Hello,

We fit out electric patrol vans for police forces. Crews searching for missing people want eyes in the air within a minute, so we need a quadcopter with a stabilised camera that lives in a dock on the van's roof. Please design the aircraft and the cradle it stands on. We expect to take 100 a year.

It should hover for 30 minutes and weigh no more than 5.5 kg ready to fly, since one officer may have to lift it off the roof. The camera unit is its only payload; allow 0.55 kg. It needs 90-times zoom in all, thermal and wide views and a rangefinder. It must look from 30° above the horizon to straight down, and follow a target all round without unwinding. The aircraft must survive touching down level at 1 m/s on hard ground, and work in rain to IP54.

The dock is fixed. Its opening is 1,150 mm across and 1,100 mm long, with 400 mm of height above the lift table. The aircraft finds its own way down and may arrive 40 mm off centre with its rotors turning. Bars then centre it, the lift table comes up from below to take it, and the bars hold each of the landing gear's four corners down with at least 40 N. The table measures 520 by 450 mm and takes M4 screws. The charger gives 25.2 V and 15 A through 4 mm plugs, for a 22.2 V pack. We want 20 to 90% charge within 40 minutes.

Crews must be able to change the battery in gloves, without tools, and cut all drive power in the dock with one button.

Aim for a works cost of €9,000, camera included. You are a small-batch precision workshop with no carbon lay-up, and we can fund two small moulds at most.

Regards,
Vehicle equipment purchasing

# The design

**1. What the dock and the landing ask for**

The mass budget is 4.0 kg for the aircraft and 0.35 kg for the cradle. Aluminium parts will probably bring the flying mass to about 4.7 kg, so I size for that: 46 N, or 11.5 N per rotor in hover. Full thrust is estimated at 1.9 times the weight, 22 N per rotor. The other load cases are a level 1 m/s touchdown and 40 N on each corner in the dock.

**2. Propellers as large as an off-centre arrival allows**

I choose 470 mm propellers, with motors 550 mm apart across and 500 mm along. The swept outline is about 1,025 × 970 mm. Arriving 40 mm off centre, it needs 1,105 × 1,050 mm.
- 520 mm propellers, with the same 26 mm gap between front and rear ones, would need about 1,070 mm of length, or 1,150 mm off centre. They would hit the dock.
- 380 mm propellers need 470/380 = 1.24 times the ideal power. That cuts the flight to about 24 minutes.

**3. Camera under the nose, battery behind it**

Hung under the battery, the gimbal would need legs about 43 mm longer, for a height of 389 mm out of 400. Under the nose, the whole stands 346 mm high on the table. The price is balance: the gimbal's estimated 1.05 kg × 172 mm ahead, against the battery's 1.3 kg × 70 mm behind, leaves the centre of mass up to 20 mm ahead of the middle. The front rotors then carry about 8% more than the average.

**4. Two T-shaped legs, because the table is small**

Legs under the motors would stand 550 × 500 mm apart, wider than the 520 × 450 mm table. Instead, two tubes splay 12° from the frame to skids 304 mm apart. The cradle leaves only 3.5 mm beside the skids' end caps, so it comes up with the lift table after the bars have centred the aircraft.

Each skid end has a foam cushion of 50 N/mm. The charging contacts sit 5.5 mm above the cushions' soles, so four cushions absorb ½ × 200 × 5.5² = 3.0 J first. That is 1.1 m/s at 4.7 kg. Each skid end then carries 275 N, or more where the foam stiffens, at 5.5 of its 7.5 mm. The 20 × 0.7 mm 6061-T6 tube is weakest in its middle, where a 6 mm hole inside the foot tee passes the charging lead: up to 275 × 126 / 127 mm³ = 273 MPa, about its yield, less what the tee carries.

**5. Arms and frame without lay-up**

The arms are bought carbon tubes, 25 × 23 mm, cut and drilled by their maker. An aluminium tube of that size would weigh 57 g instead of 34 g and bend about twice as far. The landing loads them most: 4 × 275 N / 4.7 kg = 234 m/s², so about 0.25 kg at an arm's end presses down with 59 N. The section weakened by the cross-bolt holes then sees 59 × 272 / 329 mm³ = 49 MPa.

Milled clamps hold each tube at two stations 33 mm apart, between two 1.5 mm plates of 7075-T6. The plates lie 29 mm apart and run unbroken between the leg brackets, so landing loads bypass the printed hull.

**6. Rotors and their blades**

| Axis | Needs | Has |
|---|---|---|
| Rotor, hover | about 90 W at 3,600 rpm = 0.24 N·m; 0.26 in front | 0.3 N·m steady |
| Rotor, full thrust | 0.24 × 1.9 = 0.46 N·m | 0.6 N·m peak |

The motors are gearless outrunners with two bearings each, driven by 40 A controllers. Each rotor leans 3° round its arm to help yaw.

Blades are the one piece worth moulding: 400 of each hand a year, in glass-filled nylon, using both funded moulds. They hinge, so they can fold, and a broken one can be replaced by one of equal weight; the propeller is then balanced again. An 18 g blade pulls about 560 N at 5,000 rpm. Hub and top plate hold its 4 mm shoulder screw in double shear, at 560 / (2 × 12.6) = 22 MPa. The nylon beside the screw is the weaker part, at 560 / 49 mm² = 11 MPa before its notch is counted: its fatigue and creep must be worked out, and proved by spinning above full speed.

**7. A steady picture at long zoom**

A 60° view narrowed 90 times spans about 0.7°, so the backlash of small geared servos would show. All three axes use one direct drive, which also means one set of turned parts, 300 or 400 of each a year.

| Axis | Needs, reaching speed in 0.1 s | Has |
|---|---|---|
| Tilt, 100°/s | 0.001 kg·m² × 17.5 = 0.02 N·m | 0.08 N·m steady, 0.14 peak |
| Roll, 180°/s | 0.002 × 31.4 = 0.06 N·m | same |
| Pan, 100°/s | 0.004 × 17.5 = 0.07 N·m | same |

The inertias are estimates. Each drive has two 10 × 15 × 4 mm bearings. A slip ring frees pan from any stop. Tilt is driven from 45° up to 135° down, with stops 3° beyond. The pan arm is milled hollow to save mass, and a brass hub opposite the tilt motor balances the roll axis. Four silicone dampers carry the unit.

**8. Energy and charging**

Eighteen 21700 cells give 22.2 V × 12 Ah = 266 Wh. With a tenth in reserve, 240 Wh / 480 W = 0.5 h. The pack slides in from the tail on rails; two catches with 20 mm tabs release it.

Charging enters through one gold-plated contact under each foot. The 40 N bars plus the weight squeeze each cushion by about 1 mm, which presses the cradle's spring pins in by 1.2 of their 2 mm.

**9. Rain, finding the van, and leads**

Canopy and belly are printed nylon with 1.4 mm walls, which spares two large moulds. They meet on 2.5 mm foam squeezed to 1.5 mm. Rubber grommets seal the arms.

Two satellite antennas 256 mm apart give heading beside the steel van. A landing camera and a height sensor look down. Motor, lamp and antenna leads run inside the arms, past sleeved bolts and through a bung at each end. The gimbal's lead and safety tether hang in slack loops across the dampers. The tail button opens the pack's switch.

**Making**
- Nylon powder printing: hull, motor pods, lamp lenses, battery case, camera housing, foot tees and cradle. No tools, and ribs and bosses come free.
- Laser cutting: frame plates, damper plates, covers and gaskets, kept flat. The frame plates' holes for press-in nuts and standoffs are drilled and reamed.
- Milling: clamps, leg brackets, blade hubs, pan arm and yoke.
- Turning: gimbal drives and motor plates, with each housing's bearing seats cut in one chucking.
- Sawing and jig drilling: legs and skids.
- Injection moulding: blades, parted along their edges.
- Circuit boards to our own layout: power, lamps and gimbal drivers.
- Bought: arm tubes, motors, controllers, bearings, slip ring, cells, cameras, radio, computers, antennas, connectors, dampers and fasteners.

**Assembly and service**
1. Fit sockets, collar and landing sensors to the belly, then the bottom plate with its clamp seats and leg brackets.
2. Add the power board, radio and receiver.
3. Build each arm complete, lay it in its seats, and close the caps and top plate.
4. Fit flight controller and computer, then the canopy with twelve screws.
5. Plug in the charging leads and bolt in the legs.
6. Build the gimbal on the bench. Slide it 7 mm onto two studs, lock it with two screws and plug it in. It comes off the same way.
7. Slide in the battery with the stop button pressed, then fit the balanced propellers.
8. Join the cradle's quarters and screw it to the table.

**Check against the brief**
- Dock opening and height: met, 1,105 × 1,050 mm off centre, 346 mm high. The room left over allows about 5° of yaw on arrival. Landing within that and the 40 mm is to be tested, as is getting into the air within a minute.
- Table: met, the cradle is 460 × 394 mm over its plates, with a hole for an M4 screw in each quarter.
- Flying mass: met by estimate, 4.7 kg before the frame is stiffened; to be weighed.
- Camera unit of 0.55 kg: missed. With its metal drives and yoke it comes to about 1.05 kg. The aircraft still stays at 4.7 of its 5.5 kg: can you accept the heavier unit?
- 30 minutes: to be tested. The sum leaves only the tenth in reserve.
- Views: met ahead, from 45° up to past straight down, with endless pan. Missed to the sides, where the camera looks through the turning propellers above about 20°, and toward the tail, where the hull hides what lies more than about 15° above the horizon and the legs cross the picture. The flight controller therefore reads the pan angle and turns the nose after the camera, so that it looks ahead; how fast it can follow a target has to be tested.
- Cameras: met, the zoom camera is bought to the 90-times rating, and the head also holds thermal and wide cameras and a rangefinder. How steady the picture is at full zoom has to be tested.
- Touchdown at 1 m/s: the cushions take 1.1 m/s by calculation if they share it equally. The front ones carry more, which leaves about 1.0 m/s and no margin, and the skids are then near yield at their lead holes. Thicker cushions and skid walls must be worked out before release, then tested. An uneven touchdown loads fewer cushions.
- Holding down: met for strength, each cushion bears 40 + 11.5 = 52 N on its ledge, against 275 N at touchdown. How far the foam sets over months in the dock is to be tested, as the pins have only 0.8 mm of stroke left.
- Charging: 12 Ah × 0.7 / 15 A = 34 minutes, plus what the current's taper near 90% adds; to be tested. The cradle has sockets for the 4 mm plugs. Without the bars the pins are pressed only 0.4 mm, so charging depends on them.
- IP54: to be tested.
- Battery change: no tools needed; gloved use to be tested.
- Stop button: met with the rotors at rest, it opens the pack's switch. Missed while they turn, as the hand must reach in between rear propellers 80 mm apart, and the crew's stop by radio only disarms the speed controllers: a second button on the van must open the switch by radio, and how to lock it out in flight has to be worked out.
- €9,000: not costed, which must be done before release. Printed shells, shared gimbal drives and only two moulds serve it.

The main weak spot is vibration. The arms' bending and the frame's twist are estimated at 55 and 62 Hz, beside the 60 Hz of hover. The propellers must be balanced, and this needs testing first. An arm that resonates could break over people, so the frame must be stiffened until both lie well clear of hover; how has to be worked out, and it will cost mass, so the touchdown and the 30 minutes, which have none to spare, must be worked out again.

**Turning rotors keep it from the crews**

The model that follows still lacks the van's button, the stiffer frame, and the thicker cushions and skid walls. All of them hold up its release: without the button or the stiffer frame, someone could be hurt.

design.py (build123d, millimetres) builds the pieces and their assembly, and ends with product, the parts list, where each made piece names the folder of its shop programs. Its other words: bodies: what moves as one, the first standing still; joins: how the copies of a body hold; joints: a tree, each at 0 in the pose drawn; holds_by: the pair that keeps a setting, or hand, or load; stops: copies that meet at the end of a range; cables: drawn only; order: each copy with the way it comes from, and how far; show: about six seconds of the product at work; yearly: how many are made in a year; spec: the ratings, loads, sizes and flows of such a product; drives: what moves each axis; tools: tool points with their payload; balances: it walks, flies, swims or balances. Part 1 of 4:

FILE: design.py
"""Police search quadcopter with a three-axis camera gimbal, standing in the cradle of its dock."""
import functools
import math

from build123d import *


# Arms and rotors. Nose toward -y; arms in the order front left, front right, rear right, rear left.
ARM_Z, ARM_Y, ARM_ANGLE, MOTOR_S = 280, 50, 36, 340  # S: along an arm, from where its line meets the centreline
CANT = 3  # each rotor leans round its arm, which helps it to yaw
TURNS = (-1, 1, -1, 1)  # 1: anticlockwise from above
PARKED = (82, 92, 80, 97)  # each propeller's angle to its arm
# The arms are carbon tube, which is stiff for its weight
TUBE_D, TUBE_WALL, TUBE_S, TUBE_LENGTH = 25, 1, 29, 280
POD_D, POD_FLOOR, POD_SEAT, POD_TOP, POD_WALL = 61, -15, 15, 16.5, 1.6
SOCKET_D, SOCKET_X, POD_PIN_X, POD_WAY_D = 29, -60, -50, 17
SLEEVES, SLEEVE_L = {3: 4.5, 4: 6}, 30  # spacers that keep a cross bolt from crushing its tube
POD_PIN_Z = SLEEVE_L / 2
ARM_SLEEVE_L, ROOT_BUNG_X = 24.4, TUBE_S + 4 - MOTOR_S  # keep the leads off the cross bolt's thread and the tube's edge
LEAD_Y, POWER_LEAD_Z, THIN_LEAD_Z, BUNG_X, BUNG_L = 4.5, 2.5, -4.5, -66, 10  # the leads pass the sleeve on both sides; a bung keeps the pod's water out of the hull
POD_SCREW_R, MOUNT_D, MOUNT_HOLE, WELL_D, WELL_Z, WELL_T = 26, 57.6, 10, 35, 11.5, 2.5
MOTOR_PCD, PROP_PCD, MOTOR_SHAFT = 25, 15, 4  # usual faces of a 41-size outrunner: 4 x M3 below, 2 x M3 above
BELL_D, BELL_Z, BELL_SHOULDER, BELL_TOP, STATOR_D = 47, 18, 31, 35, 41
MOTOR_BEARING, MOTOR_BEARING_Z = (4, 11, 4), (12.5, 26)
PHASE_Y, PHASE_HOLE, PHASE_D, PHASE_Z, ESC, ESC_AT = 13, 7.5, 2.3, 0.5, (34, 22, 6), (3, -3)  # the speed controller lies beside the phase leads' hole
HUB_W, LUG_Z, LUG_TOP, PIVOT_R, HUB_WINDOW, HUB_HOLE, HUB_HOLE_X = 14, 38, 41.4, 23, 9, 3.5, 12.5
ROOT_T, ROOT_HEEL, WASHER_T, HUB_PLATE_T, PIVOT_D, FOLD = 5, 6.6, 0.8, 2.5, 4, 90
# A lock nut draws each blade screw's shoulder onto its seat, and a light wave washer holds a parked blade but lets a spinning one line up
PIVOT_L, PIVOT_THREAD, PIVOT_PLAY, WASHER_D, WASHER_BORE, WAVE_T, WAVE_FREE, WAVE_GAP = 12, 6, 0.05, 9, 4.3, 0.25, 1, 0.7
BLADE_Z = LUG_TOP + WAVE_GAP + WASHER_T + ROOT_T / 2
HUB_TOP = BLADE_Z + ROOT_T / 2 + WASHER_T
PIVOT_SEAT_Z = HUB_TOP + HUB_PLATE_T - PIVOT_L
# from the pivot, chord, leading edge, blade angle, thickness: a 470 mm propeller of 155 mm pitch
BLADE = [(10, 12, 6, 0, 4), (20, 17, 8, 8, 4), (35, 28, 11.5, 17, 3.8), (55, 36, 14.5, 17, 3.5), (80, 39, 16, 13.5, 3.2), (110, 37, 15.5, 10.5, 2.8),
         (140, 33, 14, 8.5, 2.4), (168, 28, 11.5, 7.5, 2.1), (190, 22, 8.5, 6.5, 1.8), (204, 16, 5, 6, 1.5), (212, 8, 0, 6, 1.2)]
LENS_D, LENS_Z, LENS_SCREW_R, LENS_SCREW_Z, LAMP_D, LAMP_HOLE, THIN_BOARD = 51, -27, 18, -20, 45, 8, 1
ROD_D, ROD_LENGTH, ROD_THREAD, ROD_SEAT, DRAIN_D = 10, 56, 6, 2.4, 2
SMA_D, SMA_PITCH, SMA_AF, SMA_THREAD, SMA_NUT = 6.35, 0.706, 8, 9.5, 1.7  # SMA bulkhead, 1/4-36

PLATE_T, CLAMP_H, CLAMP_W, CLAMP_T, CLAMP_GAP, CLAMP_SCREW_Y = 1.5, 14.5, 38, 7, 0.3, 15.5
CLAMP_S = (35, 68)
DECK_Z, TOP_Z = ARM_Z - CLAMP_H, ARM_Z + CLAMP_H  # between the plates
BOTTOM_Z, ROOF_Z = DECK_Z - PLATE_T, TOP_Z + PLATE_T
FRAME_X, STACK, STACK_Y = 59, 30.5, 128
STRAP_W = 18  # both plates run unbroken from one leg bracket to the other
POWER, POWER_R, POWER_HOLES, BOARD_SCREW_HOLE, BOARD_T, BOARD_Z = (92, 66), 3, (84, 58), 3.2, 1.6, BOTTOM_Z + 6
OUTLET_X, SIGNAL_X, PLUG_Z, LAMP_PLUG_X = 17, 30.5, BOARD_Z + BOARD_T + 2.6, 9
PILOT_HEADER, COMPUTER_HEADER, GIMBAL_HEADER = (37, -15), (-37, 15), (-37, -15)
PILOT, PILOT_Y, PILOT_FEET, PILOT_Z = (54, 39, 14), -32, (44, 29), ROOF_Z + 4
COMPUTER, COMPUTER_Y, COMPUTER_HOLES, COMPUTER_Z = (56, 46), 22, (49, 39), TOP_Z + 5
SINK, SINK_Z, FAN, FAN_HOLES = (34, 34, 9), COMPUTER_Z + 4.5, (30, 30, 6), 24
RADIO_H, RADIO_PAD, RADIO_SINK = 9, (22, 22, 5), (22, 22, 7)  # the pad leads the radio's heat into the bottom plate
CLEAR = {2: 2.4, 2.2: 2.6, 2.5: 2.9, 2.9: 3.4, 3: 3.4, 4: 4.3}  # clearance holes
CLOSE = {3: 3.1, 4: 4.2}  # close holes
TAPPING_PILOT = {2.2: 1.7, 2.9: 2.3}
CLINCH_HOLE = 4.2

# Fuselage: y, deck half width, deck height, chine half width, chine height, skirt half width, floor half width
HULL = [(-178, 27, 281, 36, 274, 38, 30), (-152, 34, 292, 57, 279, 63, 52), (-120, 40, 300, 69, 286, 80, 66), (-82, 44, 310, 68, 294, 78, 67),
        (-46, 48, 320, 66, 296, 72, 62), (44, 43, 326, 66, 296, 72, 62), (78, 43, 312, 67, 293, 77, 66), (112, 41, 299, 67, 287, 78, 67),
        (144, 38, 292, 59, 281, 68, 59), (172, 36, 287, 50, 277, 55, 50)]
# Shoulder round an arm: s, half width, height above and depth below the arm
SHOULDER = [(34, 37, 25, 25), (62, 36.5, 28, 25), (92, 29.5, 24.5, 24.5), (109, 23, 19, 21.5)]
WALL, FLOOR_Z, FACET_BLEND, SHOULDER_BLEND, SHOULDER_FULL, RIM_W, GASKET_T = 1.4, 250, 6, 10, 0.7, 4, 2.5
NOSE_Y, TAIL_Y, SHOULDER_S = HULL[0][0], HULL[-1][0], SHOULDER[-1][0]
NOSE_PANEL_W, NOSE_PANEL_Z = 65, 277
INSERT_S, INSERT, INSERT_Z, INSERT_SCREW_Y = 92, (14, 35, 1), 300.5, 12
LUG, LUG_X, LUG_SEAT, LUG_SCREW_Y = (18, 38, 4.5), 74, 287, 8.5
ARCH_X = 69.3  # the foam seal over each leg bracket stands on the shell gasket
VENT, VENT_AT, VENT_SLOPE, VENT_FLOOR = (24, 70, 4), (56.3, -9, 309), 53, 1.2
GROMMET_W, GROMMET_T = 29, 3
RADOMES = [(0, -STACK_Y, 288), (0, STACK_Y, 302)]
RADOME_D, RADOME_TOP_D, RADOME_H, RADOME_SCREW_R, SEAT_T = 57, 53, 44, 21, 3
GROUND_D, GROUND_T, HELIX_D, HELIX_H, HELIX_SCREW_X = 47, 0.8, 27, 36, 8
BUTTON_D, BUTTON_Z = 12, 276

BAY_X, BAY_Y, BAY_Z = 46.5, -70, 207
CASE_X, CASE_Y, CASE_Z, CASE_H, CASE_WALL, CASE_LID_T = 37.8, -44, 210.5, 44, 1.2, 2
CELL_D, CELL_L, CELL_ROW = 21.3, 70.5, 9  # 21700 cells
CATCH_X, CATCH_T, CATCH_TIP_T, CATCH_H, CATCH_L, BARB, TAB_L, TAB_RIDGE = 42.4, 3.2, 2, 14, 26, 1.2, 20, 2.5
LATCH_PLAY, BUFFER, BUFFER_GAP, BUFFER_X = 0.6, (12, 20, 6), 4, 28  # drawn pushed home: two foam buffers take up the pack's length and press it back onto its barbs
CONNECTOR, CONNECTOR_Z, CONNECTOR_EAR, CONNECTOR_EARS = (26, 12), 230, 2, [(-18, -8.5), (18, -8.5)]
CONNECTOR_GAP, CONNECTOR_BLADE, PLUG_L = 1.5, 7, 8.2
WIPER_Y, WIPER_T, WIPER_W, WIPER_GAP = 121, 3, 3, 2.1  # foam seals that a part slides into, squeezed 30%
FOAM_T, FOAM_GAP = 1.5, 1  # flat gaskets, squeezed a third

# Landing camera and height sensor, behind the gimbal's sweep
SENSOR_BOX, SENSOR_X, SENSOR_Y, SENSOR_Z, SENSOR_SCREW_Y, SENSOR_LEAD_X, PANE_D = (58, 34), 17, 60, 193, 11, 10, 14
SENSOR_SEAT, SENSOR_PAD, SENSOR_FIXINGS = SENSOR_Z + 6.5, SENSOR_Z + 2.4, [(0, SENSOR_Y - 9), (0, SENSOR_Y + 9)]

# Landing gear
SKID_X, SKID_Z, SKID_D, SKID_LENGTH, LEG_D, SPLAY = 152, 20, 20, 270, 22, 12
GEAR_WALL = 0.7
SKID_CAP_D, SKID_CAP_L, SKID_CAP_END, CUSHION_W, CUSHION_T = 25, 20, 2, 16, 7.5  # cushions and skid take a landing before the tee touches
LEG_FROM, LEG_TO, LEG_BOLTS, FOOT_BOLT, LEG_WIRE = 14, 272, (240, 264), 31, 258  # along the leg, from the skid
BUSH_D, BUSH_BORE, BUSH_L, FOOT_BUSH_L = 6, 5.2, 2.5, 22  # nylon bushes where a lead passes through metal
EAR_T, EAR_R, BRACKET_X, BRACKET_SCREW_Y, FORK_X, FORK_R = 3.5, 8, 54, 10.5, 80, 5
BRACKET_BACK, BRACKET_BORE, BRACKET_BORE_Z, BRACKET_THREAD = BRACKET_X - 4, 12, 274, 8
BRACKET_WINDOW, BRACKET_WINDOW_AT = (9, 16), (61.5, 276)  # lightens it inside the hull
BULLET_D, BULLET_PIN, BULLET_X, BULLET_SOCKET_L, BULLET_PLUG_L = 4.8, 3.5, 75, 13, 6  # the charging lead parts at the leg's root; its plug passes the bushes
BRACKET_W = LEG_D + 0.1 + 2 * EAR_T
TEE_D, TEE_LENGTH, TEE_SOCKET_D, TEE_SOCKET_H = 25, 54, 27, 45
CONTACT, CONTACT_Z = (12, 40, 1), -12

# Cradle. It stays in the dock, and rises round the skids once the van's bars have centred them. The bars then hold the skids down, with 40 N or more at each end
CRADLE_X, CRADLE_Y, CRADLE_BAR, CRADLE_H, CRADLE_R, CRADLE_INNER_R, CRADLE_WALL = 193, 197, 25, 30, 22, 35, 1.2
DIP_H, DIP_X = 15, (41, 56)  # the cross bars dip under the camera's sweep
SPLICE, SPLICE_BOSS, SPLICE_SCREW = (22, 40, 1.5), 10, 13
CUSHION_SQUEEZE = 1  # the cushions give so much on their ledges while the bars hold the skids down
LEDGE_W, LEDGE_Y, LEDGE_H, SKID_PLAY, LIFT_SCREW_Y = 26, (101, 145), SKID_Z - SKID_D / 2 - CUSHION_T + CUSHION_SQUEEZE, 2, 108
PIN_BLOCK, PIN_BLOCK_Y, SHELF_H, TERMINAL_D, TERMINAL_L, TERMINAL_Z = (8, 16, 4), 10.5, 1.5, 6, 11, 7  # the dock's side of the charging contacts
WING_X, WING_INNER, WING_Y, WING_T, WING_R, PEG_D, PEG_X, PEG_Y = 230, (180, 166), (2, 153), 1.5, 9, 3, 184, (45, 125)

# Gimbal
GIMBAL_Y, GIMBAL_Z, PAN_OFFSET = -172, 110, 18  # the head hangs ahead of the pan axis, which so passes through the centre of mass of all that it turns
PAN_RANGE, ROLL_RANGE, TILT_RANGE = (-320, 320), (-48, 48), (-48, 138)  # pan has a slip ring and needs no stop; roll and tilt are driven to 3 short of their stops
HANGER_Z, HANGER_STUD_AT, HANGER_SCREW_AT = 248.4, (24, -164), (30, -102)  # the gimbal slides onto two studs, and two screws behind it lock it
STUD_D, STUD_BORE, STUD_HEAD, STUD_HEAD_T, STUD_PLAY, KEYHOLE = 5, 3.2, 9, 1.2, 0.2, 7
STUD_COLLAR, STUD_SHANK, STUD_POST = 11, 6, 9  # the plate slides between head and collar, and the collar holds the belly up
GIMBAL_LEAD_D, GROMMET_HOLE, GROMMET_Z, TETHER = 3.6, 6.5, 24.7, (-38, -19)
GIMBAL_LEAD_LOOP, TETHER_LOOP = (31, -124), 10  # lead and tether stay slack over the dampers' travel
PORT_Y, PORT_D, PORT_BACK, PORT_NOSE_D, ELBOW_Z, ELBOW_L = -98, 12, 6, 9, -9, 14  # the gimbal's connector in the belly
DAMPERS, DAMPER_H, DAMPER_NECK, DAMPER_EAR = (120, 56), 14, 9, 11
DAMPER_ROOT_R = 8  # where the plates' arms leave their hubs
BASE_D, BASE_WALL, BASE_Z, BASE_SCREW_R, BASE_THREAD, LED_Z, LED_HOLE, LED_ANGLES = 64, 1.5, 206, 28.5, 7, 212, 3.1, (-125, -95)
BASE_TOP = HANGER_Z - DAMPER_H - 2 * PLATE_T
PAN_Z, ROLL_Y, TILT_X = 202, 81, 45  # the three bells' output faces
SKIRT_Z, SKIRT_WALL = 196, 1
PAN_ARM_W, PAN_ARM_T, PAN_ARM_NOSE, PAN_ARM_R, PAN_ARM_WALL, PAN_WAY_W, LID_T = 26, 9, 14, (41, 52), 1.2, 7, 0.8
ROLL_BARREL_Z, ROLL_WAY_END, ROLL_LUG = 5, 33, (3, 3)  # the lug's reach over the bridge, and its thickness
SLIP_D, SLIP_L, SLIP_FLANGE, SPINDLE_D, SPINDLE_FLATS, KEEPER_T = 5.9, 16.5, (8, 0.6), 3, 2.4, 1  # capsule slip ring in the pan shaft
# One drive for all three axes, measured from the bell's output face
DRIVE_D, DRIVE_DISC, DRIVE_SKIRT, DRIVE_BORE, DRIVE_PCD = 42, 3.3, 11.3, 40, 26
SHAFT_D, SHAFT_BORE, SHAFT_HEAD, SHAFT_PILOT, SHAFT_END, COLLAR_D, PRESS, NUT_THREAD, NUT_PITCH = 10, 6, 13.5, 1.5, 19.5, 11.5, 0.04, 9, 0.75
DRIVE_BEARING, DRIVE_BEARING_Z, BEARING_BOND = (10, 15, 4), (3.8, 11), 0.02  # both rings slide on, and are bonded while the nut holds the preload
SEAT_R, JOURNAL_R, SHOULDER_R = (DRIVE_BEARING[1] + BEARING_BOND) / 2, (SHAFT_D - BEARING_BOND) / 2, 6.8
STEM_D, STATOR_Z, FLANGE_Z, WEB_Z, WEB_TOP, WEB_HOLE, LEAD_R, LEAD_D = 18, 10, 12, 15, 16.5, 17.5, 13.5, 3
NUT_AF, THREAD_Z, MAGNET_Z, MAGNET_D, MAGNET_BORE, MAGNET_H, MAGNET_PLAY = 14, 15.4, 17.3, 17, 12, 2.8, 0.06
NUT_Z, NUT_THREAD_Z, NUT_RELIEF = WEB_Z + 0.5, THREAD_Z + 0.2, NUT_THREAD + 0.5
BARREL_D, BARREL_BORE, BARREL_Z, DRIVER_Z, CAP_Z, CAP_T, POST_R, DRIVER_D, DRIVER_HOLE = 48, 43, 8, 17.2, 22.2, 1.8, 17.5, 42, 18
DRIVER_PLUG_R, DRIVER_PLUG_ANGLE = 15, 210  # the socket opens along the board's rim, so that plug and lead stay off the turning magnet
DRIVER_SCREW_HOLE, PAD_D, LED_DEEP = 2.2, 5, 2.6
YOKE_H, YOKE_Z, COVER_T, BRIDGE_T, BRIDGE_SCREW_Z, COVER_SCREW_X = 26, 14, 1, 8, 10, 31
DOWEL, DOWEL_Z, DOWEL_DEEP, DOWEL_PLAY, YOKE_WAY_W = (2, 8), 6, 6, 0.02, 7  # two dowels line up each yoke arm on the bridge
YOKE_FLOOR, BRIDGE_FLOOR, BELL_GRIP, BELL_COUNTERBORE, BRIDGE_END, BRIDGE_THREAD = 1.2, 1.6, 5, 5, 10, 7
BRIDGE_X, BRIDGE_Y = TILT_X + YOKE_Z, ROLL_Y - BRIDGE_T / 2
IDLER_T, IDLER_SCREW_R, IDLER_FLOAT = 2.5, 17.5, 0.5  # the brass idler hub balances the tilt motor about the roll axis
STOP_PIN, STOP_PIN_HOLE = (3, 8), 2.98  # two pressed into the idler hub meet one pressed into its housing

# Camera head, about the point where the axes cross
HEAD_W, HEAD_L, HEAD_H, HEAD_EDGE, HEAD_BACK_R, HEAD_WALL = 102, 104, 100, 9, 12, 1.5
FACE_Y, SPLIT_Y, FACE_TOP, BEZEL_STOP_D = -HEAD_L / 2, -37, 43, 5.6
ZOOM, WIDE, THERMAL, RANGER = (18.5, 0), (-30, 16.5), (-30, -25.5), (28, -39)  # x, z
ZOOM_D, WIDE_D, THERMAL_D, RANGER_SLOT, PANE_T = 46, 22, 24, (20, 6), 1
ZOOM_DEEP, WIDE_DEEP = 2, 6
BEZEL_SCREWS = [(-43, 37), (43, 37), (-5, -41)]
CHASSIS_Y, CHASSIS_T, CHASSIS_SCREWS = -32.5, 1.2, [(-22, 42), (22, 42), (-26, -42), (6, -42)]
VIDEO_Y, VIDEO_HOLES = 43, 38
# A finned sink on the head's back cools the video board and, through a bar, the cameras; it also balances them about the tilt axis
HEAD_SINK, FIN_T, FIN_H, FIN_PITCH, FINS, SINK_SCREW_Z = (76, 74, 1.5), 1.2, 6, 6.5, 12, 33
CHIP, HEAT_BAR, HEAT_BAR_AT, BAR_SCREW_PITCH, BAR_THREAD, GAP_PAD_T, GAP_PAD_GAP = (22, 22, 2.5), (25, 5), (21.5, 25.5), 12, 6, 2, 1.5
CHIP_Y = VIDEO_Y + CHIP[2]


def polar(r, *angles):
    return [(r * math.cos(math.radians(a)), r * math.sin(math.radians(a))) for a in angles]


def grid(dx, dy, x=0, y=0):
    return [(x + i * dx / 2, y + j * dy / 2) for j in (-1, 1) for i in (-1, 1)]


def at(points, z=0):
    return [Pos(x, y, z) for x, y in points]


FLIP, ABOUT = Rot(180, 0, 0), Rot(0, 0, 180)
SIDES = [Location(), ABOUT]
ARMS = [Pos(0, y, ARM_Z) * Rot(0, 0, a) for y, a in ((-ARM_Y, -ARM_ANGLE), (-ARM_Y, ARM_ANGLE - 180), (ARM_Y, 180 - ARM_ANGLE), (ARM_Y, ARM_ANGLE))]
PODS = [arm * Pos(MOTOR_S, 0, 0) * Rot(turn * CANT, 0, 0) for arm, turn in zip(ARMS, TURNS)]
ROTORS = [pod * Rot(0, 0, a) for pod, a in zip(PODS, PARKED)]
PIVOTS = [rotor * side * Pos(PIVOT_R, 0, 0) for rotor in ROTORS for side in SIDES]
LEG = Pos(SKID_X, 0, SKID_Z) * Rot(0, -SPLAY, 0)
VENTS = [Pos(s * VENT_AT[0], *VENT_AT[1:]) * Rot(0, s * VENT_SLOPE, 0) for s in (1, -1)]
HEAD = Pos(0, GIMBAL_Y - PAN_OFFSET, GIMBAL_Z)
PAN = Pos(0, GIMBAL_Y, PAN_Z) * Rot(0, 0, 90)
ROLL = HEAD * Plane((0, ROLL_Y, 0), (0, 0, 1), (0, 1, 0)).location
TILT, IDLER = (HEAD * Plane((s * TILT_X, 0, 0), (0, 1, 0), (s, 0, 0)).location for s in (-1, 1))
DRIVES = [PAN, ROLL, TILT]


def on_arms(points):
    """Points given along and across an arm, in plan, for all four arms."""
    return [tuple((arm * Pos(*p)).position)[:2] for arm in ARMS for p in points]


CLAMP_SCREWS = on_arms([(s, y) for s in CLAMP_S for y in (-CLAMP_SCREW_Y, CLAMP_SCREW_Y)])
CROSS_BOLTS = on_arms([(CLAMP_S[1], 0)])
INSERT_SCREWS = on_arms([(INSERT_S, y) for y in (-INSERT_SCREW_Y, INSERT_SCREW_Y)])
BRACKET_SCREWS, LUG_SCREWS = grid(2 * BRACKET_X, 2 * BRACKET_SCREW_Y), grid(2 * LUG_X, 2 * LUG_SCREW_Y)
BELLY_SCREWS = [*grid(106, 64), (-47, 136), (47, 136)]
HANGER_STUDS, HANGER_LOCKS = ([(-x, y), (x, y)] for x, y in (HANGER_STUD_AT, HANGER_SCREW_AT))
HANGER_SCREWS = HANGER_STUDS + HANGER_LOCKS
BOARD_POSTS = [*grid(*POWER_HOLES), *grid(STACK, STACK, y=-STACK_Y), *grid(STACK, STACK, y=STACK_Y)]
COMPUTER_POSTS = grid(*COMPUTER_HOLES, y=COMPUTER_Y)
SENSOR_SCREWS, EYES = grid(2 * SENSOR_X, 2 * SENSOR_SCREW_Y, y=SENSOR_Y), [(-SENSOR_X, SENSOR_Y), (SENSOR_X, SENSOR_Y)]
POD_SCREWS, MOTOR_SCREWS = polar(POD_SCREW_R, 0, 90, 180, 270), polar(MOTOR_PCD / 2, 45, 135, 225, 315)
PROP_SCREWS, HUB_PIVOTS = polar(PROP_PCD / 2, 0, 180), polar(PIVOT_R, 0, 180)
LENS_SCREWS, RADOME_SCREWS = polar(LENS_SCREW_R, 90, 210, 330), polar(RADOME_SCREW_R, 90, 210, 330)
HELIX_SCREWS = polar(HELIX_SCREW_X, 0, 180)
DRIVE_SCREWS, POSTS = polar(DRIVE_PCD / 2, 45, 135, 225, 315), polar(POST_R, 60, 180, 300)
BASE_SCREWS, IDLER_SCREWS = polar(BASE_SCREW_R, 45, 135, 225, 315), polar(IDLER_SCREW_R, 0, 90, 180, 270)
LEAD_ANGLE, STOP_PIN_ANGLE = 120, 2 * math.degrees(math.asin(STOP_PIN[0] / 2 / LEAD_R))
LEAD, TILT_STOPS = polar(LEAD_R, LEAD_ANGLE), polar(LEAD_R, LEAD_ANGLE + STOP_PIN_ANGLE - TILT_RANGE[0], LEAD_ANGLE - STOP_PIN_ANGLE - TILT_RANGE[1])
PHASES, PEGS = polar(1.8, 90, 210, 330), [(PEG_X, y) for y in PEG_Y]
SINK_SCREWS, BAR_SCREWS = grid((FINS - 2) * FIN_PITCH, 2 * SINK_SCREW_Z), grid(BAR_SCREW_PITCH, 0, *HEAT_BAR_AT)[:2]
PEDESTALS = [(CHIP[:2], (0, 0)), (HEAT_BAR, HEAT_BAR_AT)]
BRACKET_TAPS, LUG_TAPS = ([(x, -y), (x, y)] for x, y in ((BRACKET_X, BRACKET_SCREW_Y), (LUG_X, LUG_SCREW_Y)))
YOKE_SCREWS, YOKE_WIRE, COVER_SCREW = [(BRIDGE_Y, -BRIDGE_SCREW_Z), (BRIDGE_Y, BRIDGE_SCREW_Z)], [(BRIDGE_Y - BRIDGE_FLOOR / 2, 0)], [(COVER_SCREW_X, 8.5)]
YOKE_DOWELS = [(BRIDGE_Y, -DOWEL_Z), (BRIDGE_Y, DOWEL_Z)]
SPLICES = [Pos(CRADLE_X - CRADLE_BAR / 2, 0, CRADLE_H - SPLICE_BOSS), Pos(0, CRADLE_Y - CRADLE_BAR / 2, DIP_H - SPLICE_BOSS) * Rot(0, 0, 90)]
CAMERA_SCREWS = {ZOOM: grid(37, 37), WIDE: grid(17, 17)[::3], THERMAL: grid(19, 19)[::3], RANGER: polar(13, 0, 180)}
CUT = Mode.SUBTRACT
FRONT, ACROSS = Plane.XZ, Plane.YZ  # FRONT has x and z, its heights run toward -y; ACROSS has y and z, its heights run along x


# Features

def rounds(d, z0, z1, points=((0, 0),), mode=Mode.ADD, plane=Plane.XY):
    """Bosses or holes from z0 to z1."""
    with BuildSketch(plane.offset(z0)) as sketch:
        with Locations(*points):
            Circle(d / 2)
    extrude(sketch.sketch, z1 - z0, mode=mode)


def holes(d, z0, z1, points=((0, 0),), plane=Plane.XY):
    rounds(d, z0, z1, points, CUT, plane)


def blocks(w, h, z0, z1, points=((0, 0),), r=0, mode=Mode.ADD, plane=Plane.XY):
    """Pads or pockets from z0 to z1, with corners of radius r."""
    with BuildSketch(plane.offset(z0)) as sketch:
        with Locations(*points):
            RectangleRounded(w, h, r) if r else Rectangle(w, h)
    extrude(sketch.sketch, z1 - z0, mode=mode)


def outline(points, r=0, plane=Plane.XY):
    """A face through points, with corners of radius r."""
    with BuildSketch(plane) as sketch:
        with BuildLine():
            FilletPolyline(*points, radius=r, close=True) if r else Polyline(*points, close=True)
        make_face()
    return sketch.sketch


def prism(points, z0, z1, r=0, mode=Mode.ADD, plane=Plane.XY):
    extrude(outline(points, r, plane.offset(z0)), z1 - z0, dir=plane.z_dir, mode=mode)


def rounded_outline(corners, plane=Plane.XY):
    """A face through corners (x, y, radius)."""
    with BuildSketch(plane) as sketch:
        with BuildLine():
            Polyline(*[corner[:2] for corner in corners], close=True)
        make_face()
        for x, y, r in corners:
            if r:
                fillet(sketch.vertices().sort_by_distance((x, y, 0))[0], r)
    return sketch.sketch


def turned(profile, mode=Mode.ADD):
    """A profile of (radius, z) revolved about z."""
    revolve(outline(profile, plane=Plane.XZ), Axis.Z, mode=mode)


def countersinks(d, z, points, down=True):
    """90 degree seats for ISO 10642 heads in the face at z."""
    with Locations(*[place * (Location() if down else FLIP) for place in at(points, z)]):
        Cone(0, 1.12 * d, 1.12 * d, align=(Align.CENTER, Align.CENTER, Align.MAX), mode=CUT)


def mirrored(points):
    """A half outline, closed by its image across x = 0."""
    return [*points, *[(-x, y) for x, y in reversed(points)]]


def make_ring(bore, outside, height):
    """Washers, panes, pads, magnets and bearing rings."""
    with BuildPart() as ring:
        rounds(outside, 0, height)
        if bore:
            holes(bore, 0, height)
    return ring.part


# Fuselage

def hull_section(row, wall):
    """Flat facets, blended into each other."""
    y, deck, high, chine, low, skirt, floor = row
    side = [(floor - 0.4 * wall, FLOOR_Z + wall), (skirt - wall, BOTTOM_Z - 3), (chine - 0.85 * wall, low - 0.6 * wall), (deck - 0.4 * wall, high - 1.1 * wall)]
    corners = [Vector(x, y, z) for x, z in mirrored(side)]
    near = lambda a, b: a + (b - a).normalized() * min(FACET_BLEND, 0.38 * (b - a).length)
    edges = []
    for a, b, c in zip(corners, corners[1:] + corners[:1], corners[2:] + corners[:2]):
        edges += [Edge.make_line(near(a, b), near(b, a)), Edge.make_bezier(near(b, a), b, near(b, c))]
    return Wire(edges)


def shoulder_section(row, wall):
    s, wide, above, below = row
    ends = [Vector(s, 0, wall - below), Vector(s, wide - wall, 0), Vector(s, 0, above - wall), Vector(s, wall - wide, 0)]
    full = lambda a, b: a + (b - Vector(s, 0, 0)) * SHOULDER_FULL
    return Wire([Edge.make_bezier(a, full(a, b), full(b, a), b) for a, b in zip(ends, ends[1:] + ends[:1])])


@functools.cache
def fuselage(wall=0):
    """The faceted hull with its four shoulders blended in; with a wall, the room inside it."""
    rows = [(NOSE_Y + 1.2 * wall, *HULL[0][1:]), *HULL[1:-1], (TAIL_Y - wall, *HULL[-1][1:])]
    sections = [hull_section(row, wall) for row in rows]
    nose, waist, tail = (Solid.make_loft(part) for part in (sections[:5], sections[4:6], sections[5:]))
    shoulder = Solid.make_loft([shoulder_section(row, wall) for row in [*SHOULDER[:-1], (SHOULDER_S - wall, *SHOULDER[-1][1:])]])
    half = nose.fuse(waist, tail, glue=True).split(ACROSS).solid()
    for arm in ARMS[::3]:
        skins, half = ((arm * shoulder).shell(), half.shell()), half.fuse(arm * shoulder).solid()
        if wall <= WALL:
            crease = [edge for edge in half.edges() if all(Vertex(edge @ t).distance_to(skin) < 0.01 for t in (0.3, 0.7) for skin in skins)]
            half = half.fillet(SHOULDER_BLEND + wall, crease)
    return half.fuse(half.mirror(ACROSS), glue=True)


@functools.cache
def rim():
    """The flange on which canopy and belly meet."""
    level = Face.make_rect(500, 500, Plane.XY.offset(BOTTOM_Z))
    outer, inner = ((fuselage(wall) & level).faces()[0] for wall in (0, RIM_W))
    return Face(outer.outer_wire(), [inner.outer_wire()])


def grommet_outline(play=0):
    with BuildSketch() as sketch:
        Circle(GROMMET_W / 2 + play)
        Rectangle(GROMMET_W + 2 * play, CLAMP_H + 10 * play, align=(Align.CENTER, Align.MAX))
    return sketch.sketch


def make_canopy():
    (_, front, well), (_, rear, plinth) = RADOMES
    with BuildPart() as room:
        add(fuselage(WALL))
        holes(RADOME_D + 4, well - SEAT_T, 330, [(0, front)])
        rounds(RADOME_D - 2, TOP_Z - 10, plinth - SEAT_T, [(0, rear)])
        holes(RADOME_D + 4, plinth - SEAT_T, 330, [(0, rear)])
        for arm in ARMS:
            blocks(INSERT[0] + 3, INSERT[1] + 3, ROOF_Z - ARM_Z, 40, [(INSERT_S, 0)], 4, CUT, Plane(arm))
        for vent in VENTS:
            blocks(VENT[0] + 3, VENT[1] + 3, -VENT[2] - 1.2, 3, r=4, mode=CUT, plane=Plane(vent))
        blocks(LUG[0], LUG[1], LUG_SEAT, LUG_SEAT + LUG[2], [(-LUG_X, 0), (LUG_X, 0)], 5, CUT)
    with BuildPart() as canopy:
        add(fuselage())
        rounds(RADOME_D + 1.4, TOP_Z - 12, plinth, [(0, rear)])
        blocks(LUG[0], LUG[1], LUG_SEAT, LUG_SEAT + LUG[2], [(-LUG_X, 0), (LUG_X, 0)], 5)
        for vent in VENTS:
            blocks(VENT[0] + 3, VENT[1] + 3, -1, 0.8, r=4, plane=Plane(vent))
        add(room.part, mode=CUT)
        blocks(WIPER_T + 2.6, LUG[1] - 2, BOTTOM_Z, LUG_SEAT + 1, polar(ARCH_X, 0, 180), 1)
        split(bisect_by=Plane.XY.offset(DECK_Z), keep=Keep.TOP)
        for x, y, z in RADOMES:
            seat = Plane.XY.moved(Pos(x, y, z))
            holes(RADOME_D + 1, 0, RADOME_H, plane=seat)
            holes(GROUND_D + 0.4, -GROUND_T, 0, plane=seat)
            holes(HELIX_D - 2, -SEAT_T - 1, 0, plane=seat)
            holes(CLEAR[2.2], -SEAT_T - 1, 0, RADOME_SCREWS, seat)
            with Locations(Pos(x, y, z - 1.5)):
                add(make_ring(49.4, 55, 1.5), mode=CUT)  # groove of the O-ring 50 x 2
        for arm in ARMS:
            blocks(INSERT[0] + 0.6, INSERT[1] + 0.6, INSERT_Z - ARM_Z, 40, [(INSERT_S, 0)], 3, CUT, Plane(arm))
            extrude(arm * ACROSS.offset(SHOULDER_S - 6).location * grommet_outline(0.05), 10, mode=CUT)
        holes(CLEAR[3], ROOF_Z - 1, INSERT_Z + 1, INSERT_SCREWS)
        holes(CLEAR[3], LUG_SEAT - 1, LUG_SEAT + LUG[2], LUG_SCREWS)
        blocks(30, BRACKET_W + 0.6, BOTTOM_Z, LUG_SEAT, [(-LUG_X, 0), (LUG_X, 0)], mode=CUT)
        blocks(WIPER_T, BRACKET_W + 2 * WIPER_GAP, BOTTOM_Z, LUG_SEAT + WIPER_GAP, polar(ARCH_X, 0, 180), mode=CUT)
        for vent in VENTS:
            blocks(VENT[0] + 0.4, VENT[1] + 0.4, -VENT[2], 5, r=3, mode=CUT, plane=Plane(vent))
            blocks(VENT[0] - 4, VENT[1] - 6, -VENT[2] - 2, 0, r=2, mode=CUT, plane=Plane(vent))
        holes(BUTTON_D + 0.2, -TAIL_Y - 1, -TAIL_Y + 4, [(0, BUTTON_Z)], FRONT)  # stop button
    return canopy.part


def bay(wall):
    """The battery bay under the hull; with a wall, the room inside it."""
    length, middle = TAIL_Y - 1 - BAY_Y - 2 * wall, (0, (TAIL_Y - 1 + BAY_Y) / 2)
    with BuildPart() as body:
        blocks(2 * (BAY_X - wall), length, BAY_Z + wall, FLOOR_Z + 4 + wall, [middle], 3.5 - wall)
        fillet(body.edges().group_by(Axis.Z)[0], 3 - wall)
    return body.part


def make_belly():
    bay_floor, inner, middle_z = BAY_Z + WALL, BAY_X - WALL, CASE_Z + CASE_H / 2
    ceiling, bulkhead, porch, end = CASE_Z + CASE_H + WIPER_GAP, WIPER_Y - WALL, WIPER_Y + WIPER_T + WALL, TAIL_Y - 1 - WALL
    stop = CASE_Y - BUFFER_GAP
    with BuildPart() as room:
        add(fuselage(WALL))
        add(bay(WALL))
        blocks(2 * BAY_X - 0.4, TAIL_Y - bulkhead, BAY_Z, ceiling + 1.2, [(0, (TAIL_Y + bulkhead) / 2)], mode=CUT)
        holes(8, FLOOR_Z - 1, BOTTOM_Z + 1, BELLY_SCREWS + HANGER_LOCKS)
        holes(STUD_POST, FLOOR_Z - 1, BOTTOM_Z + 1, HANGER_STUDS)
    with BuildPart() as belly:
        add(fuselage())
        add(bay(0))
        rounds(8, HANGER_Z, FLOOR_Z + 1, HANGER_LOCKS)
        add(room.part, mode=CUT)
        split(bisect_by=Plane.XY.offset(BOTTOM_Z - 1.2), keep=Keep.BOTTOM)
        extrude(rim(), 1.5, dir=(0, 0, -1))
        rounds(8, BOTTOM_Z - 2, BOTTOM_Z, BELLY_SCREWS + HANGER_LOCKS)
        rounds(STUD_POST, BOTTOM_Z - 2, BOTTOM_Z, HANGER_STUDS)
        holes(4, BOTTOM_Z - 6, BOTTOM_Z, BELLY_SCREWS)
        holes(STUD_SHANK + 0.2, HANGER_Z, BOTTOM_Z, HANGER_STUDS)
        holes(CLEAR[3], HANGER_Z, BOTTOM_Z, HANGER_LOCKS)
        holes(PORT_D + 0.2, FLOOR_Z - 1, FLOOR_Z + 3, [(0, PORT_Y)])
        blocks(NOSE_PANEL_W, 1.5, BOTTOM_Z - 1.5, NOSE_PANEL_Z, [(0, NOSE_Y - 1.1)])  # nose panel
        blocks(NOSE_PANEL_W, 2, BOTTOM_Z - 1.5, BOTTOM_Z - 0.2, [(0, NOSE_Y)])
        # the pack goes in through a drained porch and a bulkhead with the collar's groove
        blocks(2 * inner, end - porch, bay_floor, ceiling, [(0, (end + porch) / 2)], 1.2, CUT)
        holes(DRAIN_D, BAY_Z - 1, bay_floor + 1, [(x, porch + 4) for x in (-36, 0, 36)])
        blocks(2 * CASE_X + 0.6, CASE_H + 0.6, -TAIL_Y - 1, 1 - bulkhead, [(0, middle_z)], mode=CUT, plane=FRONT)
        blocks(2 * CATCH_X + 0.2, CATCH_H + 1, -TAIL_Y - 1, -TAIL_Y + 3, [(0, CONNECTOR_Z)], mode=CUT, plane=FRONT)
        # its rails and guides, and the end wall with the socket's feet
        blocks(3, TAIL_Y - 2 - stop, bay_floor - 0.5, CASE_Z, [(x, (TAIL_Y - 2 + stop) / 2) for x in (-26, 26)])
        blocks(2 * (CASE_X + WIPER_GAP), CASE_H + 2 * WIPER_GAP, -WIPER_Y - WIPER_T, -WIPER_Y, [(0, middle_z)], mode=CUT, plane=FRONT)
        guides = [(s * (CASE_X + inner + 0.8) / 2, y) for s in (-1, 1) for y in (-30, 40)]
        blocks(inner - CASE_X + 0.2, 2, bay_floor - 0.5, CASE_Z + CASE_H + 2, guides)
        blocks(2 * CASE_X + 2, 2, CASE_Z + CASE_H + 0.3, CASE_Z + CASE_H + 2, [(0, 40)])
        blocks(2 * inner + 1, 2, bay_floor - 0.5, CONNECTOR_Z + 12, [(0, stop - 1)])
        seat, feet = CONNECTOR_Z - CONNECTOR[1] / 2, [(x, CASE_Y - CONNECTOR_GAP + y) for x, y in CONNECTOR_EARS]
        rounds(6, bay_floor - 0.5, seat, feet)
        blocks(2, 3, bay_floor - 0.5, seat, [(x, y + 3.5) for x, y in feet])
        holes(TAPPING_PILOT[2.2], seat - 6, seat, feet)
        blocks(CONNECTOR[0] + 0.6, 4, seat - 0.3, CONNECTOR_Z + 13, [(0, stop - 1)], mode=CUT)
        # posts of the sensor housing, and the way of its leads
        rounds(7, SENSOR_PAD, BAY_Z + 0.5, SENSOR_FIXINGS)
        holes(TAPPING_PILOT[2.9], SENSOR_PAD, BAY_Z - 2, SENSOR_FIXINGS)
        blocks(7, 12, BAY_Z - 1, bay_floor + 1, [(x, y - 3) for x, y in EYES], 2, CUT)
        clips = grid(2 * SENSOR_LEAD_X, 40)
        blocks(6, 3, bay_floor - 0.5, CASE_Z - 0.3, clips)
        blocks(1.6, 4, bay_floor, CASE_Z, clips, mode=CUT)
        blocks(7, 4, bay_floor, bay_floor + 4, [(s * SENSOR_LEAD_X, stop - 1) for s in (-1, 1)], mode=CUT)
    return belly.part


def foam_frame(w, h, r, width, thickness):
    with BuildPart() as frame:
        blocks(w, h, 0, thickness, r=r)
        blocks(w - 2 * width, h - 2 * width, 0, thickness, r=max(r - width, 0), mode=CUT)
    return frame.part


def make_battery_collar():
    return foam_frame(2 * (CASE_X + WIPER_GAP), CASE_H + 2 * WIPER_GAP, 0, WIPER_W, WIPER_T)


def make_bracket_seal():
    w, h = BRACKET_W + 2 * WIPER_GAP, LUG_SEAT + WIPER_GAP - DECK_Z
    with BuildPart() as seal:
        blocks(w, h, 0, WIPER_T, [(0, h / 2)])
        blocks(w - 2 * WIPER_W, h, 0, WIPER_T, [(0, h / 2 - WIPER_W)], mode=CUT)
        holes(1.2, 0, WIPER_T, [(s * (w / 2 - WIPER_W), h - WIPER_W) for s in (-1, 1)])  # keep the bracket's edges from tearing it
    return seal.part


def make_sensor_gasket():
    return foam_frame(SENSOR_BOX[0] + 2, SENSOR_BOX[1] + 2, 6, 3.4, FOAM_T)


def make_sensor_housing():
    (w, h), floor, top, middle = SENSOR_BOX, SENSOR_Z + WALL, BAY_Z - FOAM_GAP, [(0, SENSOR_Y)]
    with BuildPart() as housing:
        blocks(w, h, SENSOR_Z, top, middle, 5)
        fillet(housing.edges().group_by(Axis.Z)[0], 1.5)
        blocks(w - 2 * WALL, h - 2 * WALL, floor, top, middle, 5 - WALL, CUT)
        rounds(PANE_D + 2.4, floor, floor + PANE_T, EYES)
        rounds(5.5, floor, SENSOR_SEAT, SENSOR_SCREWS)
        rounds(8, floor, SENSOR_PAD, SENSOR_FIXINGS)
        holes(TAPPING_PILOT[2.2], SENSOR_Z + 0.9, SENSOR_SEAT, SENSOR_SCREWS)
        holes(CLEAR[2.9], SENSOR_Z, SENSOR_PAD, SENSOR_FIXINGS)
        holes(PANE_D + 0.3, floor, floor + PANE_T, EYES)
        holes(PANE_D - 3, SENSOR_Z, floor, EYES)
    return housing.part


def make_shell_gasket():
    with BuildPart() as gasket:
        extrude(rim(), GASKET_T, dir=(0, 0, 1))
    return gasket.part


def make_arm_grommet():
    with BuildPart() as grommet:
        extrude(grommet_outline(), GROMMET_T)
        holes(TUBE_D - 0.8, 0, GROMMET_T)
    return grommet.part


def make_shoulder_insert():
    with BuildPart() as insert:
        blocks(INSERT[0], INSERT[1], 0, INSERT[2], r=2.8)
        holes(CLEAR[3], 0, INSERT[2], polar(INSERT_SCREW_Y, 90, 270))
    return insert.part


def make_side_vent():
    with BuildPart() as vent:
        blocks(VENT[0], VENT[1], -VENT[2], -0.5, r=2.8)
        blocks(VENT[0] - 2.4, VENT[1] - 2.4, VENT_FLOOR - VENT[2], 0, r=1.6, mode=CUT)
        blocks(3, VENT[1] - 10, -VENT[2], 0, [(-7.5, 0), (7.5, 0)], 1.4, CUT)
    return vent.part


def make_radome():
    base, top = RADOME_D / 2, RADOME_TOP_D / 2
    with BuildPart() as radome:
        turned([(0, 0), (base, 0), (base, 5), (base - 0.7, 6), (top, RADOME_H), (0, RADOME_H)])
        fillet(radome.edges().sort_by(Axis.Z)[-1], 1.5)
        turned([(0, 0), (18, 0), (18, 2), (base - 1.9, 2), (top - 1.2, RADOME_H - 1.3), (0, RADOME_H - 1.3)], CUT)
        holes(2.5, RADOME_H - 0.3, RADOME_H)  # marks the antenna's centre
        rounds(5.5, 1, 9, RADOME_SCREWS)
        holes(TAPPING_PILOT[2.2], 0, 8, RADOME_SCREWS)
    return radome.part


def make_ground_plane():
    with BuildPart() as disc:
        rounds(GROUND_D, 0, GROUND_T)
        holes(CLEAR[2.2], 0, GROUND_T, RADOME_SCREWS)
        holes(CLEAR[2.5], 0, GROUND_T, HELIX_SCREWS)
        holes(6, 0, GROUND_T)
    return disc.part


# Frame

def finger(points):
    """Points along and across the rear left arm, and their images on the front left one."""
    rear = on_arms(points)[-len(points):]
    return [(x, -y) for x, y in reversed(rear)], rear


def make_bottom_plate():
    end, half = CLAMP_S[1] + CLAMP_T / 2 + 1, CLAMP_W / 2 + 0.5
    front, rear = finger([(FRAME_X, -half), (end, -half), (end, half)])
    with BuildPart() as plate:
        prism(mirrored([(29, -170), (31, -120), *front, *rear, (53, 141), (25, 150)]), 0, PLATE_T, 2)
        blocks(70, 16, 0, PLATE_T, polar(STRAP_W / 2 + 13, 90, 270), 7, CUT)
        blocks(34, 24, 0, PLATE_T, [(0, -48), (0, 48)], 6, CUT)
        blocks(20, 48, 0, PLATE_T, [(0, -140)], 8, CUT)
        blocks(16, 30, 0, PLATE_T, [(-31, STACK_Y), (31, STACK_Y)], 6, CUT)
        blocks(46, 13, 0, PLATE_T, [(0, PORT_Y)], 6, CUT)
        holes(CLEAR[3], 0, PLATE_T, CLAMP_SCREWS + BRACKET_SCREWS + BELLY_SCREWS)
        holes(CLINCH_HOLE, 0, PLATE_T, CROSS_BOLTS + HANGER_SCREWS + BOARD_POSTS)
    return plate.part


def make_top_plate():
    end, half, tip = CLAMP_S[1] + CLAMP_T / 2 + 1, CLAMP_W / 2 + 0.5, INSERT_SCREW_Y + 4.5
    front, rear = finger([(46, -half), (end, -half), (end + 10, -tip), (INSERT_S + 5, -tip), (INSERT_S + 5, tip), (end + 10, tip), (end, half), (34, half)])
    with BuildPart() as plate:
        prism(mirrored([*front, (FRAME_X - 0.5, -16), (FRAME_X - 0.5, 16), *rear]), 0, PLATE_T, 2)
        blocks(30, 44, 0, PLATE_T, [(0, PILOT_Y - 4)], 7, CUT)
        blocks(30, 32, 0, PLATE_T, [(0, STRAP_W / 2 + 17)], 7, CUT)
        blocks(14, 27, 0, PLATE_T, grid(78, STRAP_W + 27), 6, CUT)
        blocks(22, 28, 0, PLATE_T, [(0, 65)], 7, CUT)
        holes(15, 0, PLATE_T, on_arms([(sum(CLAMP_S) / 2, 0)]) + [(0, -73)])
        holes(CLEAR[3], 0, PLATE_T, CLAMP_SCREWS + CROSS_BOLTS + BRACKET_SCREWS)
        holes(CLINCH_HOLE, 0, PLATE_T, INSERT_SCREWS + COMPUTER_POSTS)
    return plate.part


def clamp_half(screw_hole):
    """The tube lies along z; the half stands toward +y."""
    with BuildPart() as half:
        blocks(CLAMP_W, CLAMP_H - CLAMP_GAP, -CLAMP_T / 2, CLAMP_T / 2, [(0, (CLAMP_H + CLAMP_GAP) / 2)], 0.5)
        holes(TUBE_D, -CLAMP_T, CLAMP_T)
        holes(screw_hole, -CLAMP_H, 0, polar(CLAMP_SCREW_Y, 0, 180), FRONT)
        holes(CLEAR[3], -CLAMP_H, 0, plane=FRONT)
    return half.part


def make_clamp_seat():
    return clamp_half(3)


def make_clamp_cap():
    return clamp_half(CLEAR[3])


# Arms and rotors

def tube(d, wall, start, end, plane=Plane.XY):
    rounds(d, start, end, plane=plane)
    holes(d - 2 * wall, start, end, plane=plane)


def arm_tube(turn):
    with BuildPart() as arm:
        tube(TUBE_D, TUBE_WALL, TUBE_S, TUBE_S + TUBE_LENGTH, ACROSS)
        holes(SLEEVES[3] + 0.1, -TUBE_D, TUBE_D, [(CLAMP_S[1], 0)])
        holes(SLEEVES[3] + 0.1, -TUBE_D, TUBE_D, [(MOTOR_S + POD_PIN_X, 0)], Plane(Rot(turn * CANT, 0, 0)))
    return arm.part


def make_arm_tube_cw():
    return arm_tube(-1)


def make_arm_tube_ccw():
    return arm_tube(1)


def make_arm_bung(*thin_leads):
    with BuildPart() as bung:
        rounds(TUBE_D - TUBE_WALL, -BUNG_L / 2, BUNG_L / 2, plane=ACROSS)
        holes(3.1, -BUNG_L, BUNG_L, [(-LEAD_Y, POWER_LEAD_Z), (LEAD_Y, POWER_LEAD_Z)], ACROSS)
        holes(1.9, -BUNG_L, BUNG_L, [(y, THIN_LEAD_Z) for y in thin_leads], ACROSS)
    return bung.part

def make_motor_pod():
    r, stop = POD_D / 2, TUBE_S + TUBE_LENGTH - MOTOR_S
    with BuildPart() as pod:
        turned([(0, POD_FLOOR), (r - 4, POD_FLOOR), (r, POD_FLOOR + 7), (r, POD_TOP), (0, POD_TOP)])
        fillet(pod.edges().filter_by(GeomType.CIRCLE).sort_by(Axis.Z)[1], 8)
        for x, wide in ((SOCKET_X, SOCKET_D), (SOCKET_X + 16, SOCKET_D + 0.5), (SOCKET_X + 30, SOCKET_D + 4), (SOCKET_X + 44, SOCKET_D + 16)):
            with BuildSketch(ACROSS.offset(x)):
                Ellipse(wide / 2 + 0.05, SOCKET_D / 2)
        loft()
        rounds(9, -POD_PIN_Z, POD_PIN_Z, [(POD_PIN_X, 0)])
        turned([(0, POD_FLOOR + POD_WALL), (r - 5, POD_FLOOR + POD_WALL), (r - 2, POD_FLOOR + 8), (r - 2, POD_TOP), (0, POD_TOP)], CUT)
        with BuildSketch(Plane.XY.offset(POD_SEAT - 6.5)):
            with PolarLocations(POD_SCREW_R, len(POD_SCREWS)):
                Circle(3.5)
                Rectangle(3.5, 7, align=(Align.MIN, Align.CENTER))
        extrude(amount=6.5)
        holes(MOUNT_D + 0.4, POD_SEAT, POD_TOP)
        holes(3.5, POD_SEAT - 5.5, POD_SEAT, POD_SCREWS)
        rounds(5.5, POD_FLOOR + 1, POD_FLOOR + 7, LENS_SCREWS)
        holes(TAPPING_PILOT[2.2], POD_FLOOR, POD_FLOOR + 7, LENS_SCREWS)
        holes(28, POD_FLOOR, POD_FLOOR + POD_WALL)
        holes(TUBE_D + 0.2, SOCKET_X, stop, plane=ACROSS)
        with Locations(ACROSS.offset(SOCKET_X + 0.3).location):
            Cone(TUBE_D / 2 + 0.7, TUBE_D / 2 + 0.1, 0.6, mode=CUT)
        holes(POD_WAY_D, stop, 9 - r, plane=ACROSS)
        holes(SLEEVES[3] + 0.2, -r, r, [(POD_PIN_X, 0)])
    return pod.part


MOUNT = [(MOUNT_HOLE / 2, WELL_Z - WELL_T), (WELL_D / 2 + 1.5, WELL_Z - WELL_T), (WELL_D / 2 + 1.5, POD_SEAT), (MOUNT_D / 2 - 0.3, POD_SEAT), (MOUNT_D / 2, POD_SEAT + 0.3),
         (MOUNT_D / 2, POD_TOP), (WELL_D / 2 + 0.4, POD_TOP), (WELL_D / 2, POD_TOP - 0.4), (WELL_D / 2, WELL_Z), (MOUNT_HOLE / 2, WELL_Z)]


def make_motor_plate():
    with BuildPart() as plate:
        turned(MOUNT)
        holes(CLEAR[2.5], POD_SEAT, POD_TOP, POD_SCREWS)
        holes(CLEAR[3], 0, WELL_Z, MOTOR_SCREWS)
        countersinks(3, WELL_Z - WELL_T, MOTOR_SCREWS, down=False)
        holes(PHASE_HOLE, 0, WELL_Z, [(0, PHASE_Y)])
    return plate.part


def wound_teeth(count, bore, outside, z0, z1, overhang):
    """A laminated star with a coil on each tooth."""
    root, tip = bore / 2 + 2, outside / 2
    pitch = 2 * math.pi / count
    rounds(2 * root, z0, z1)
    for k in range(count):
        plane = Plane(Rot(0, 0, k * 360 / count))
        prism([(root - 0.5, -0.6), (tip - 1.2, -0.6), (tip - 1.2, -0.4 * pitch * tip), (tip - 0.5, -0.4 * pitch * tip), (tip, 0), (tip - 0.5, 0.4 * pitch * tip),
               (tip - 1.2, 0.4 * pitch * tip), (tip - 1.2, 0.6), (root - 0.5, 0.6)], z0, z1, plane=plane)
        blocks(tip - root - 2.2, 0.85 * pitch * root, z0 - overhang, z1 + overhang, [((tip + root) / 2 - 0.4, 0)], plane=plane)


def make_motor_stator():
    top, width = MOTOR_BEARING_Z[1] + MOTOR_BEARING[2], MOTOR_BEARING[2]
    with BuildPart() as stator:
        rounds(WELL_D - 0.4, WELL_Z, BELL_Z - 1.5)
        rounds(15, WELL_Z, top)
        wound_teeth(18, 17, STATOR_D, BELL_Z + 2, BELL_Z + 10, 1.5)
        holes(MOTOR_BEARING[1] - 2, WELL_Z, top)
        holes(MOTOR_BEARING[1], WELL_Z, MOTOR_BEARING_Z[0] + width)
        holes(MOTOR_BEARING[1], MOTOR_BEARING_Z[1], top)
        holes(3, WELL_Z, BELL_Z - 1.5, MOTOR_SCREWS)
        holes(PHASE_HOLE, WELL_Z, BELL_Z - 1.5, [(0, PHASE_Y)])
    return stator.part


def make_motor_rotor():
    r, shaft, clip = BELL_D / 2, MOTOR_SHAFT / 2, MOTOR_BEARING_Z[0]
    with BuildPart() as rotor:
        turned([(0, clip - 1.5), (shaft, clip - 1.5), (shaft, clip - 0.65), (1.6, clip - 0.65), (1.6, clip), (shaft, clip), (shaft, 30), (2.8, 30), (2.8, 30.6),
                (11, 30.6), (11, BELL_TOP - 2), (r - 1.2, BELL_SHOULDER - 1), (r - 1.2, BELL_Z), (r, BELL_Z), (r, BELL_SHOULDER), (r - 1.5, BELL_SHOULDER + 1.5),
                (13, BELL_TOP), (shaft, BELL_TOP), (shaft, BELL_TOP + 2.6), (shaft - 0.4, BELL_TOP + 3), (0, BELL_TOP + 3)])
        with BuildSketch(Plane.XY.offset(BELL_Z + 1.5)):
            with PolarLocations(STATOR_D / 2 + 1.2, 24):
                Rectangle(1.6, 4.4)
        extrude(amount=9)
        with BuildSketch(Plane.XY.offset(BELL_SHOULDER - 1)):
            with PolarLocations(17, 6, 30):
                SlotOverall(12, 5, rotation=90)
        extrude(amount=6, mode=CUT)
        holes(3, 30, BELL_TOP, PROP_SCREWS)
    return rotor.part


def make_speed_controller():
    with BuildPart() as esc:
        blocks(ESC[0], ESC[1], -3, 0, [ESC_AT], 2)
        blocks(16, 14, -5, -3)
        blocks(10, 7, -9.3, -5, [(0, -2.5)])  # socket of the phase leads
        rounds(5, -ESC[2] - 3, -3, [(-5, -10.5), (5, -10.5)])
    return esc.part


def make_phase_seal():
    with BuildPart() as seal:
        rounds(PHASE_HOLE + 0.6, 0, WELL_T)
        holes(PHASE_D, 0, WELL_T, PHASES)
    return seal.part


def make_pad(w, h, t):
    with BuildPart() as pad:
        blocks(w, h, 0, t, r=1)
    return pad.part


def make_lamp_board():
    with BuildPart() as board:
        rounds(LAMP_D, 0, THIN_BOARD)
        holes(LAMP_HOLE, 0, THIN_BOARD)
        holes(CLEAR[2.2], 0, THIN_BOARD, [(x, -y) for x, y in LENS_SCREWS])
    return board.part


def lamp_lens(floor):
    r, notches = LENS_D / 2, range(30, 360, 60)
    with BuildPart() as room:
        turned([(0, POD_FLOOR), (r - 1.4, POD_FLOOR), (r - 2.2, LENS_Z + 7), (r - 6, LENS_Z + floor + 1), (8, LENS_Z + floor), (0, LENS_Z + floor)])
        for a in notches:
            blocks(20, 7.6, LENS_Z, LENS_SCREW_Z + 1.2, [(LENS_SCREW_R + 6.2, 0)], 3.7, CUT, Plane(Rot(0, 0, a)))
        holes(5.5, LENS_Z, POD_FLOOR - THIN_BOARD, LENS_SCREWS)
    with BuildPart() as lens:
        turned([(0, POD_FLOOR), (r, POD_FLOOR), (r - 1, LENS_Z + 6.5), (r - 5.4, LENS_Z + 1), (8, LENS_Z), (0, LENS_Z)])
        add(room.part, mode=CUT)
        for a in notches:
            blocks(20, 5.4, LENS_Z, LENS_SCREW_Z, [(LENS_SCREW_R + 7.3, 0)], 2.6, CUT, Plane(Rot(0, 0, a)))
        holes(CLEAR[2.2], LENS_Z, POD_FLOOR, LENS_SCREWS)
        holes(DRAIN_D, LENS_Z, POD_FLOOR, [(6.5, 0)])
    return lens.part


def make_front_lens():
    return lamp_lens(1.2)


def make_rear_lens():
    with BuildPart() as lens:
        add(lamp_lens(ROD_SEAT))
        holes(6.5, LENS_Z, POD_FLOOR)
    return lens.part


def make_antenna_jack():
    with BuildPart() as jack:
        rounds(SMA_D, -SMA_THREAD, 0)
        with BuildSketch():
            RegularPolygon(SMA_AF / 2, 6, major_radius=False)
        extrude(amount=2)
        rounds(3.5, 2, 7)
    return jack.part


def make_rod_antenna():
    with BuildPart() as rod:
        turned([(0, 0), (ROD_D / 2, 0), (ROD_D / 2, -14), (ROD_D / 2 - 0.4, -15), (ROD_D / 2 - 1, -ROD_LENGTH), (0, -ROD_LENGTH)])
        fillet(rod.edges().sort_by(Axis.Z)[0], 2.5)
        holes(SMA_D, -ROD_THREAD, 0)
    return rod.part


def make_blade_hub():
    with BuildPart() as hub:
        with BuildSketch(Plane.XY.offset(LUG_Z)):
            SlotCenterToCenter(2 * PIVOT_R, HUB_W)
        extrude(amount=LUG_TOP - LUG_Z)
        blocks(2 * PIVOT_R - HUB_W, HUB_W, LUG_TOP, HUB_TOP)
        blocks(HUB_WINDOW, HUB_W, LUG_TOP, HUB_TOP, mode=CUT)
        blocks(26, HUB_W, BELL_TOP, LUG_Z)
        holes(CLEAR[3], BELL_TOP, HUB_TOP, PROP_SCREWS)
        holes(MOTOR_SHAFT + 0.1, BELL_TOP, LUG_TOP)
        holes(CLOSE[3], LUG_Z, LUG_TOP, HUB_PIVOTS)
        holes(PIVOT_D + PIVOT_PLAY, PIVOT_SEAT_Z, LUG_TOP, HUB_PIVOTS)
        holes(HUB_HOLE, -HUB_W, HUB_W, [(-HUB_HOLE_X, BLADE_Z), (HUB_HOLE_X, BLADE_Z)], FRONT)
    return hub.part


def make_hub_plate():
    with BuildPart() as plate:
        with BuildSketch():
            SlotCenterToCenter(2 * PIVOT_R, HUB_W)
        extrude(amount=HUB_PLATE_T)
        holes(PIVOT_D + PIVOT_PLAY, 0, HUB_PLATE_T, HUB_PIVOTS)
        holes(CLEAR[3], 0, HUB_PLATE_T, PROP_SCREWS)
        countersinks(3, HUB_PLATE_T, PROP_SCREWS)
    return plate.part


def chord_line(row, share):
    """The point at that share of the chord, from the leading edge."""
    x, chord, lead, angle, _ = row
    y = lead - share * chord
    return Vector(x, y, y * math.tan(math.radians(angle)))
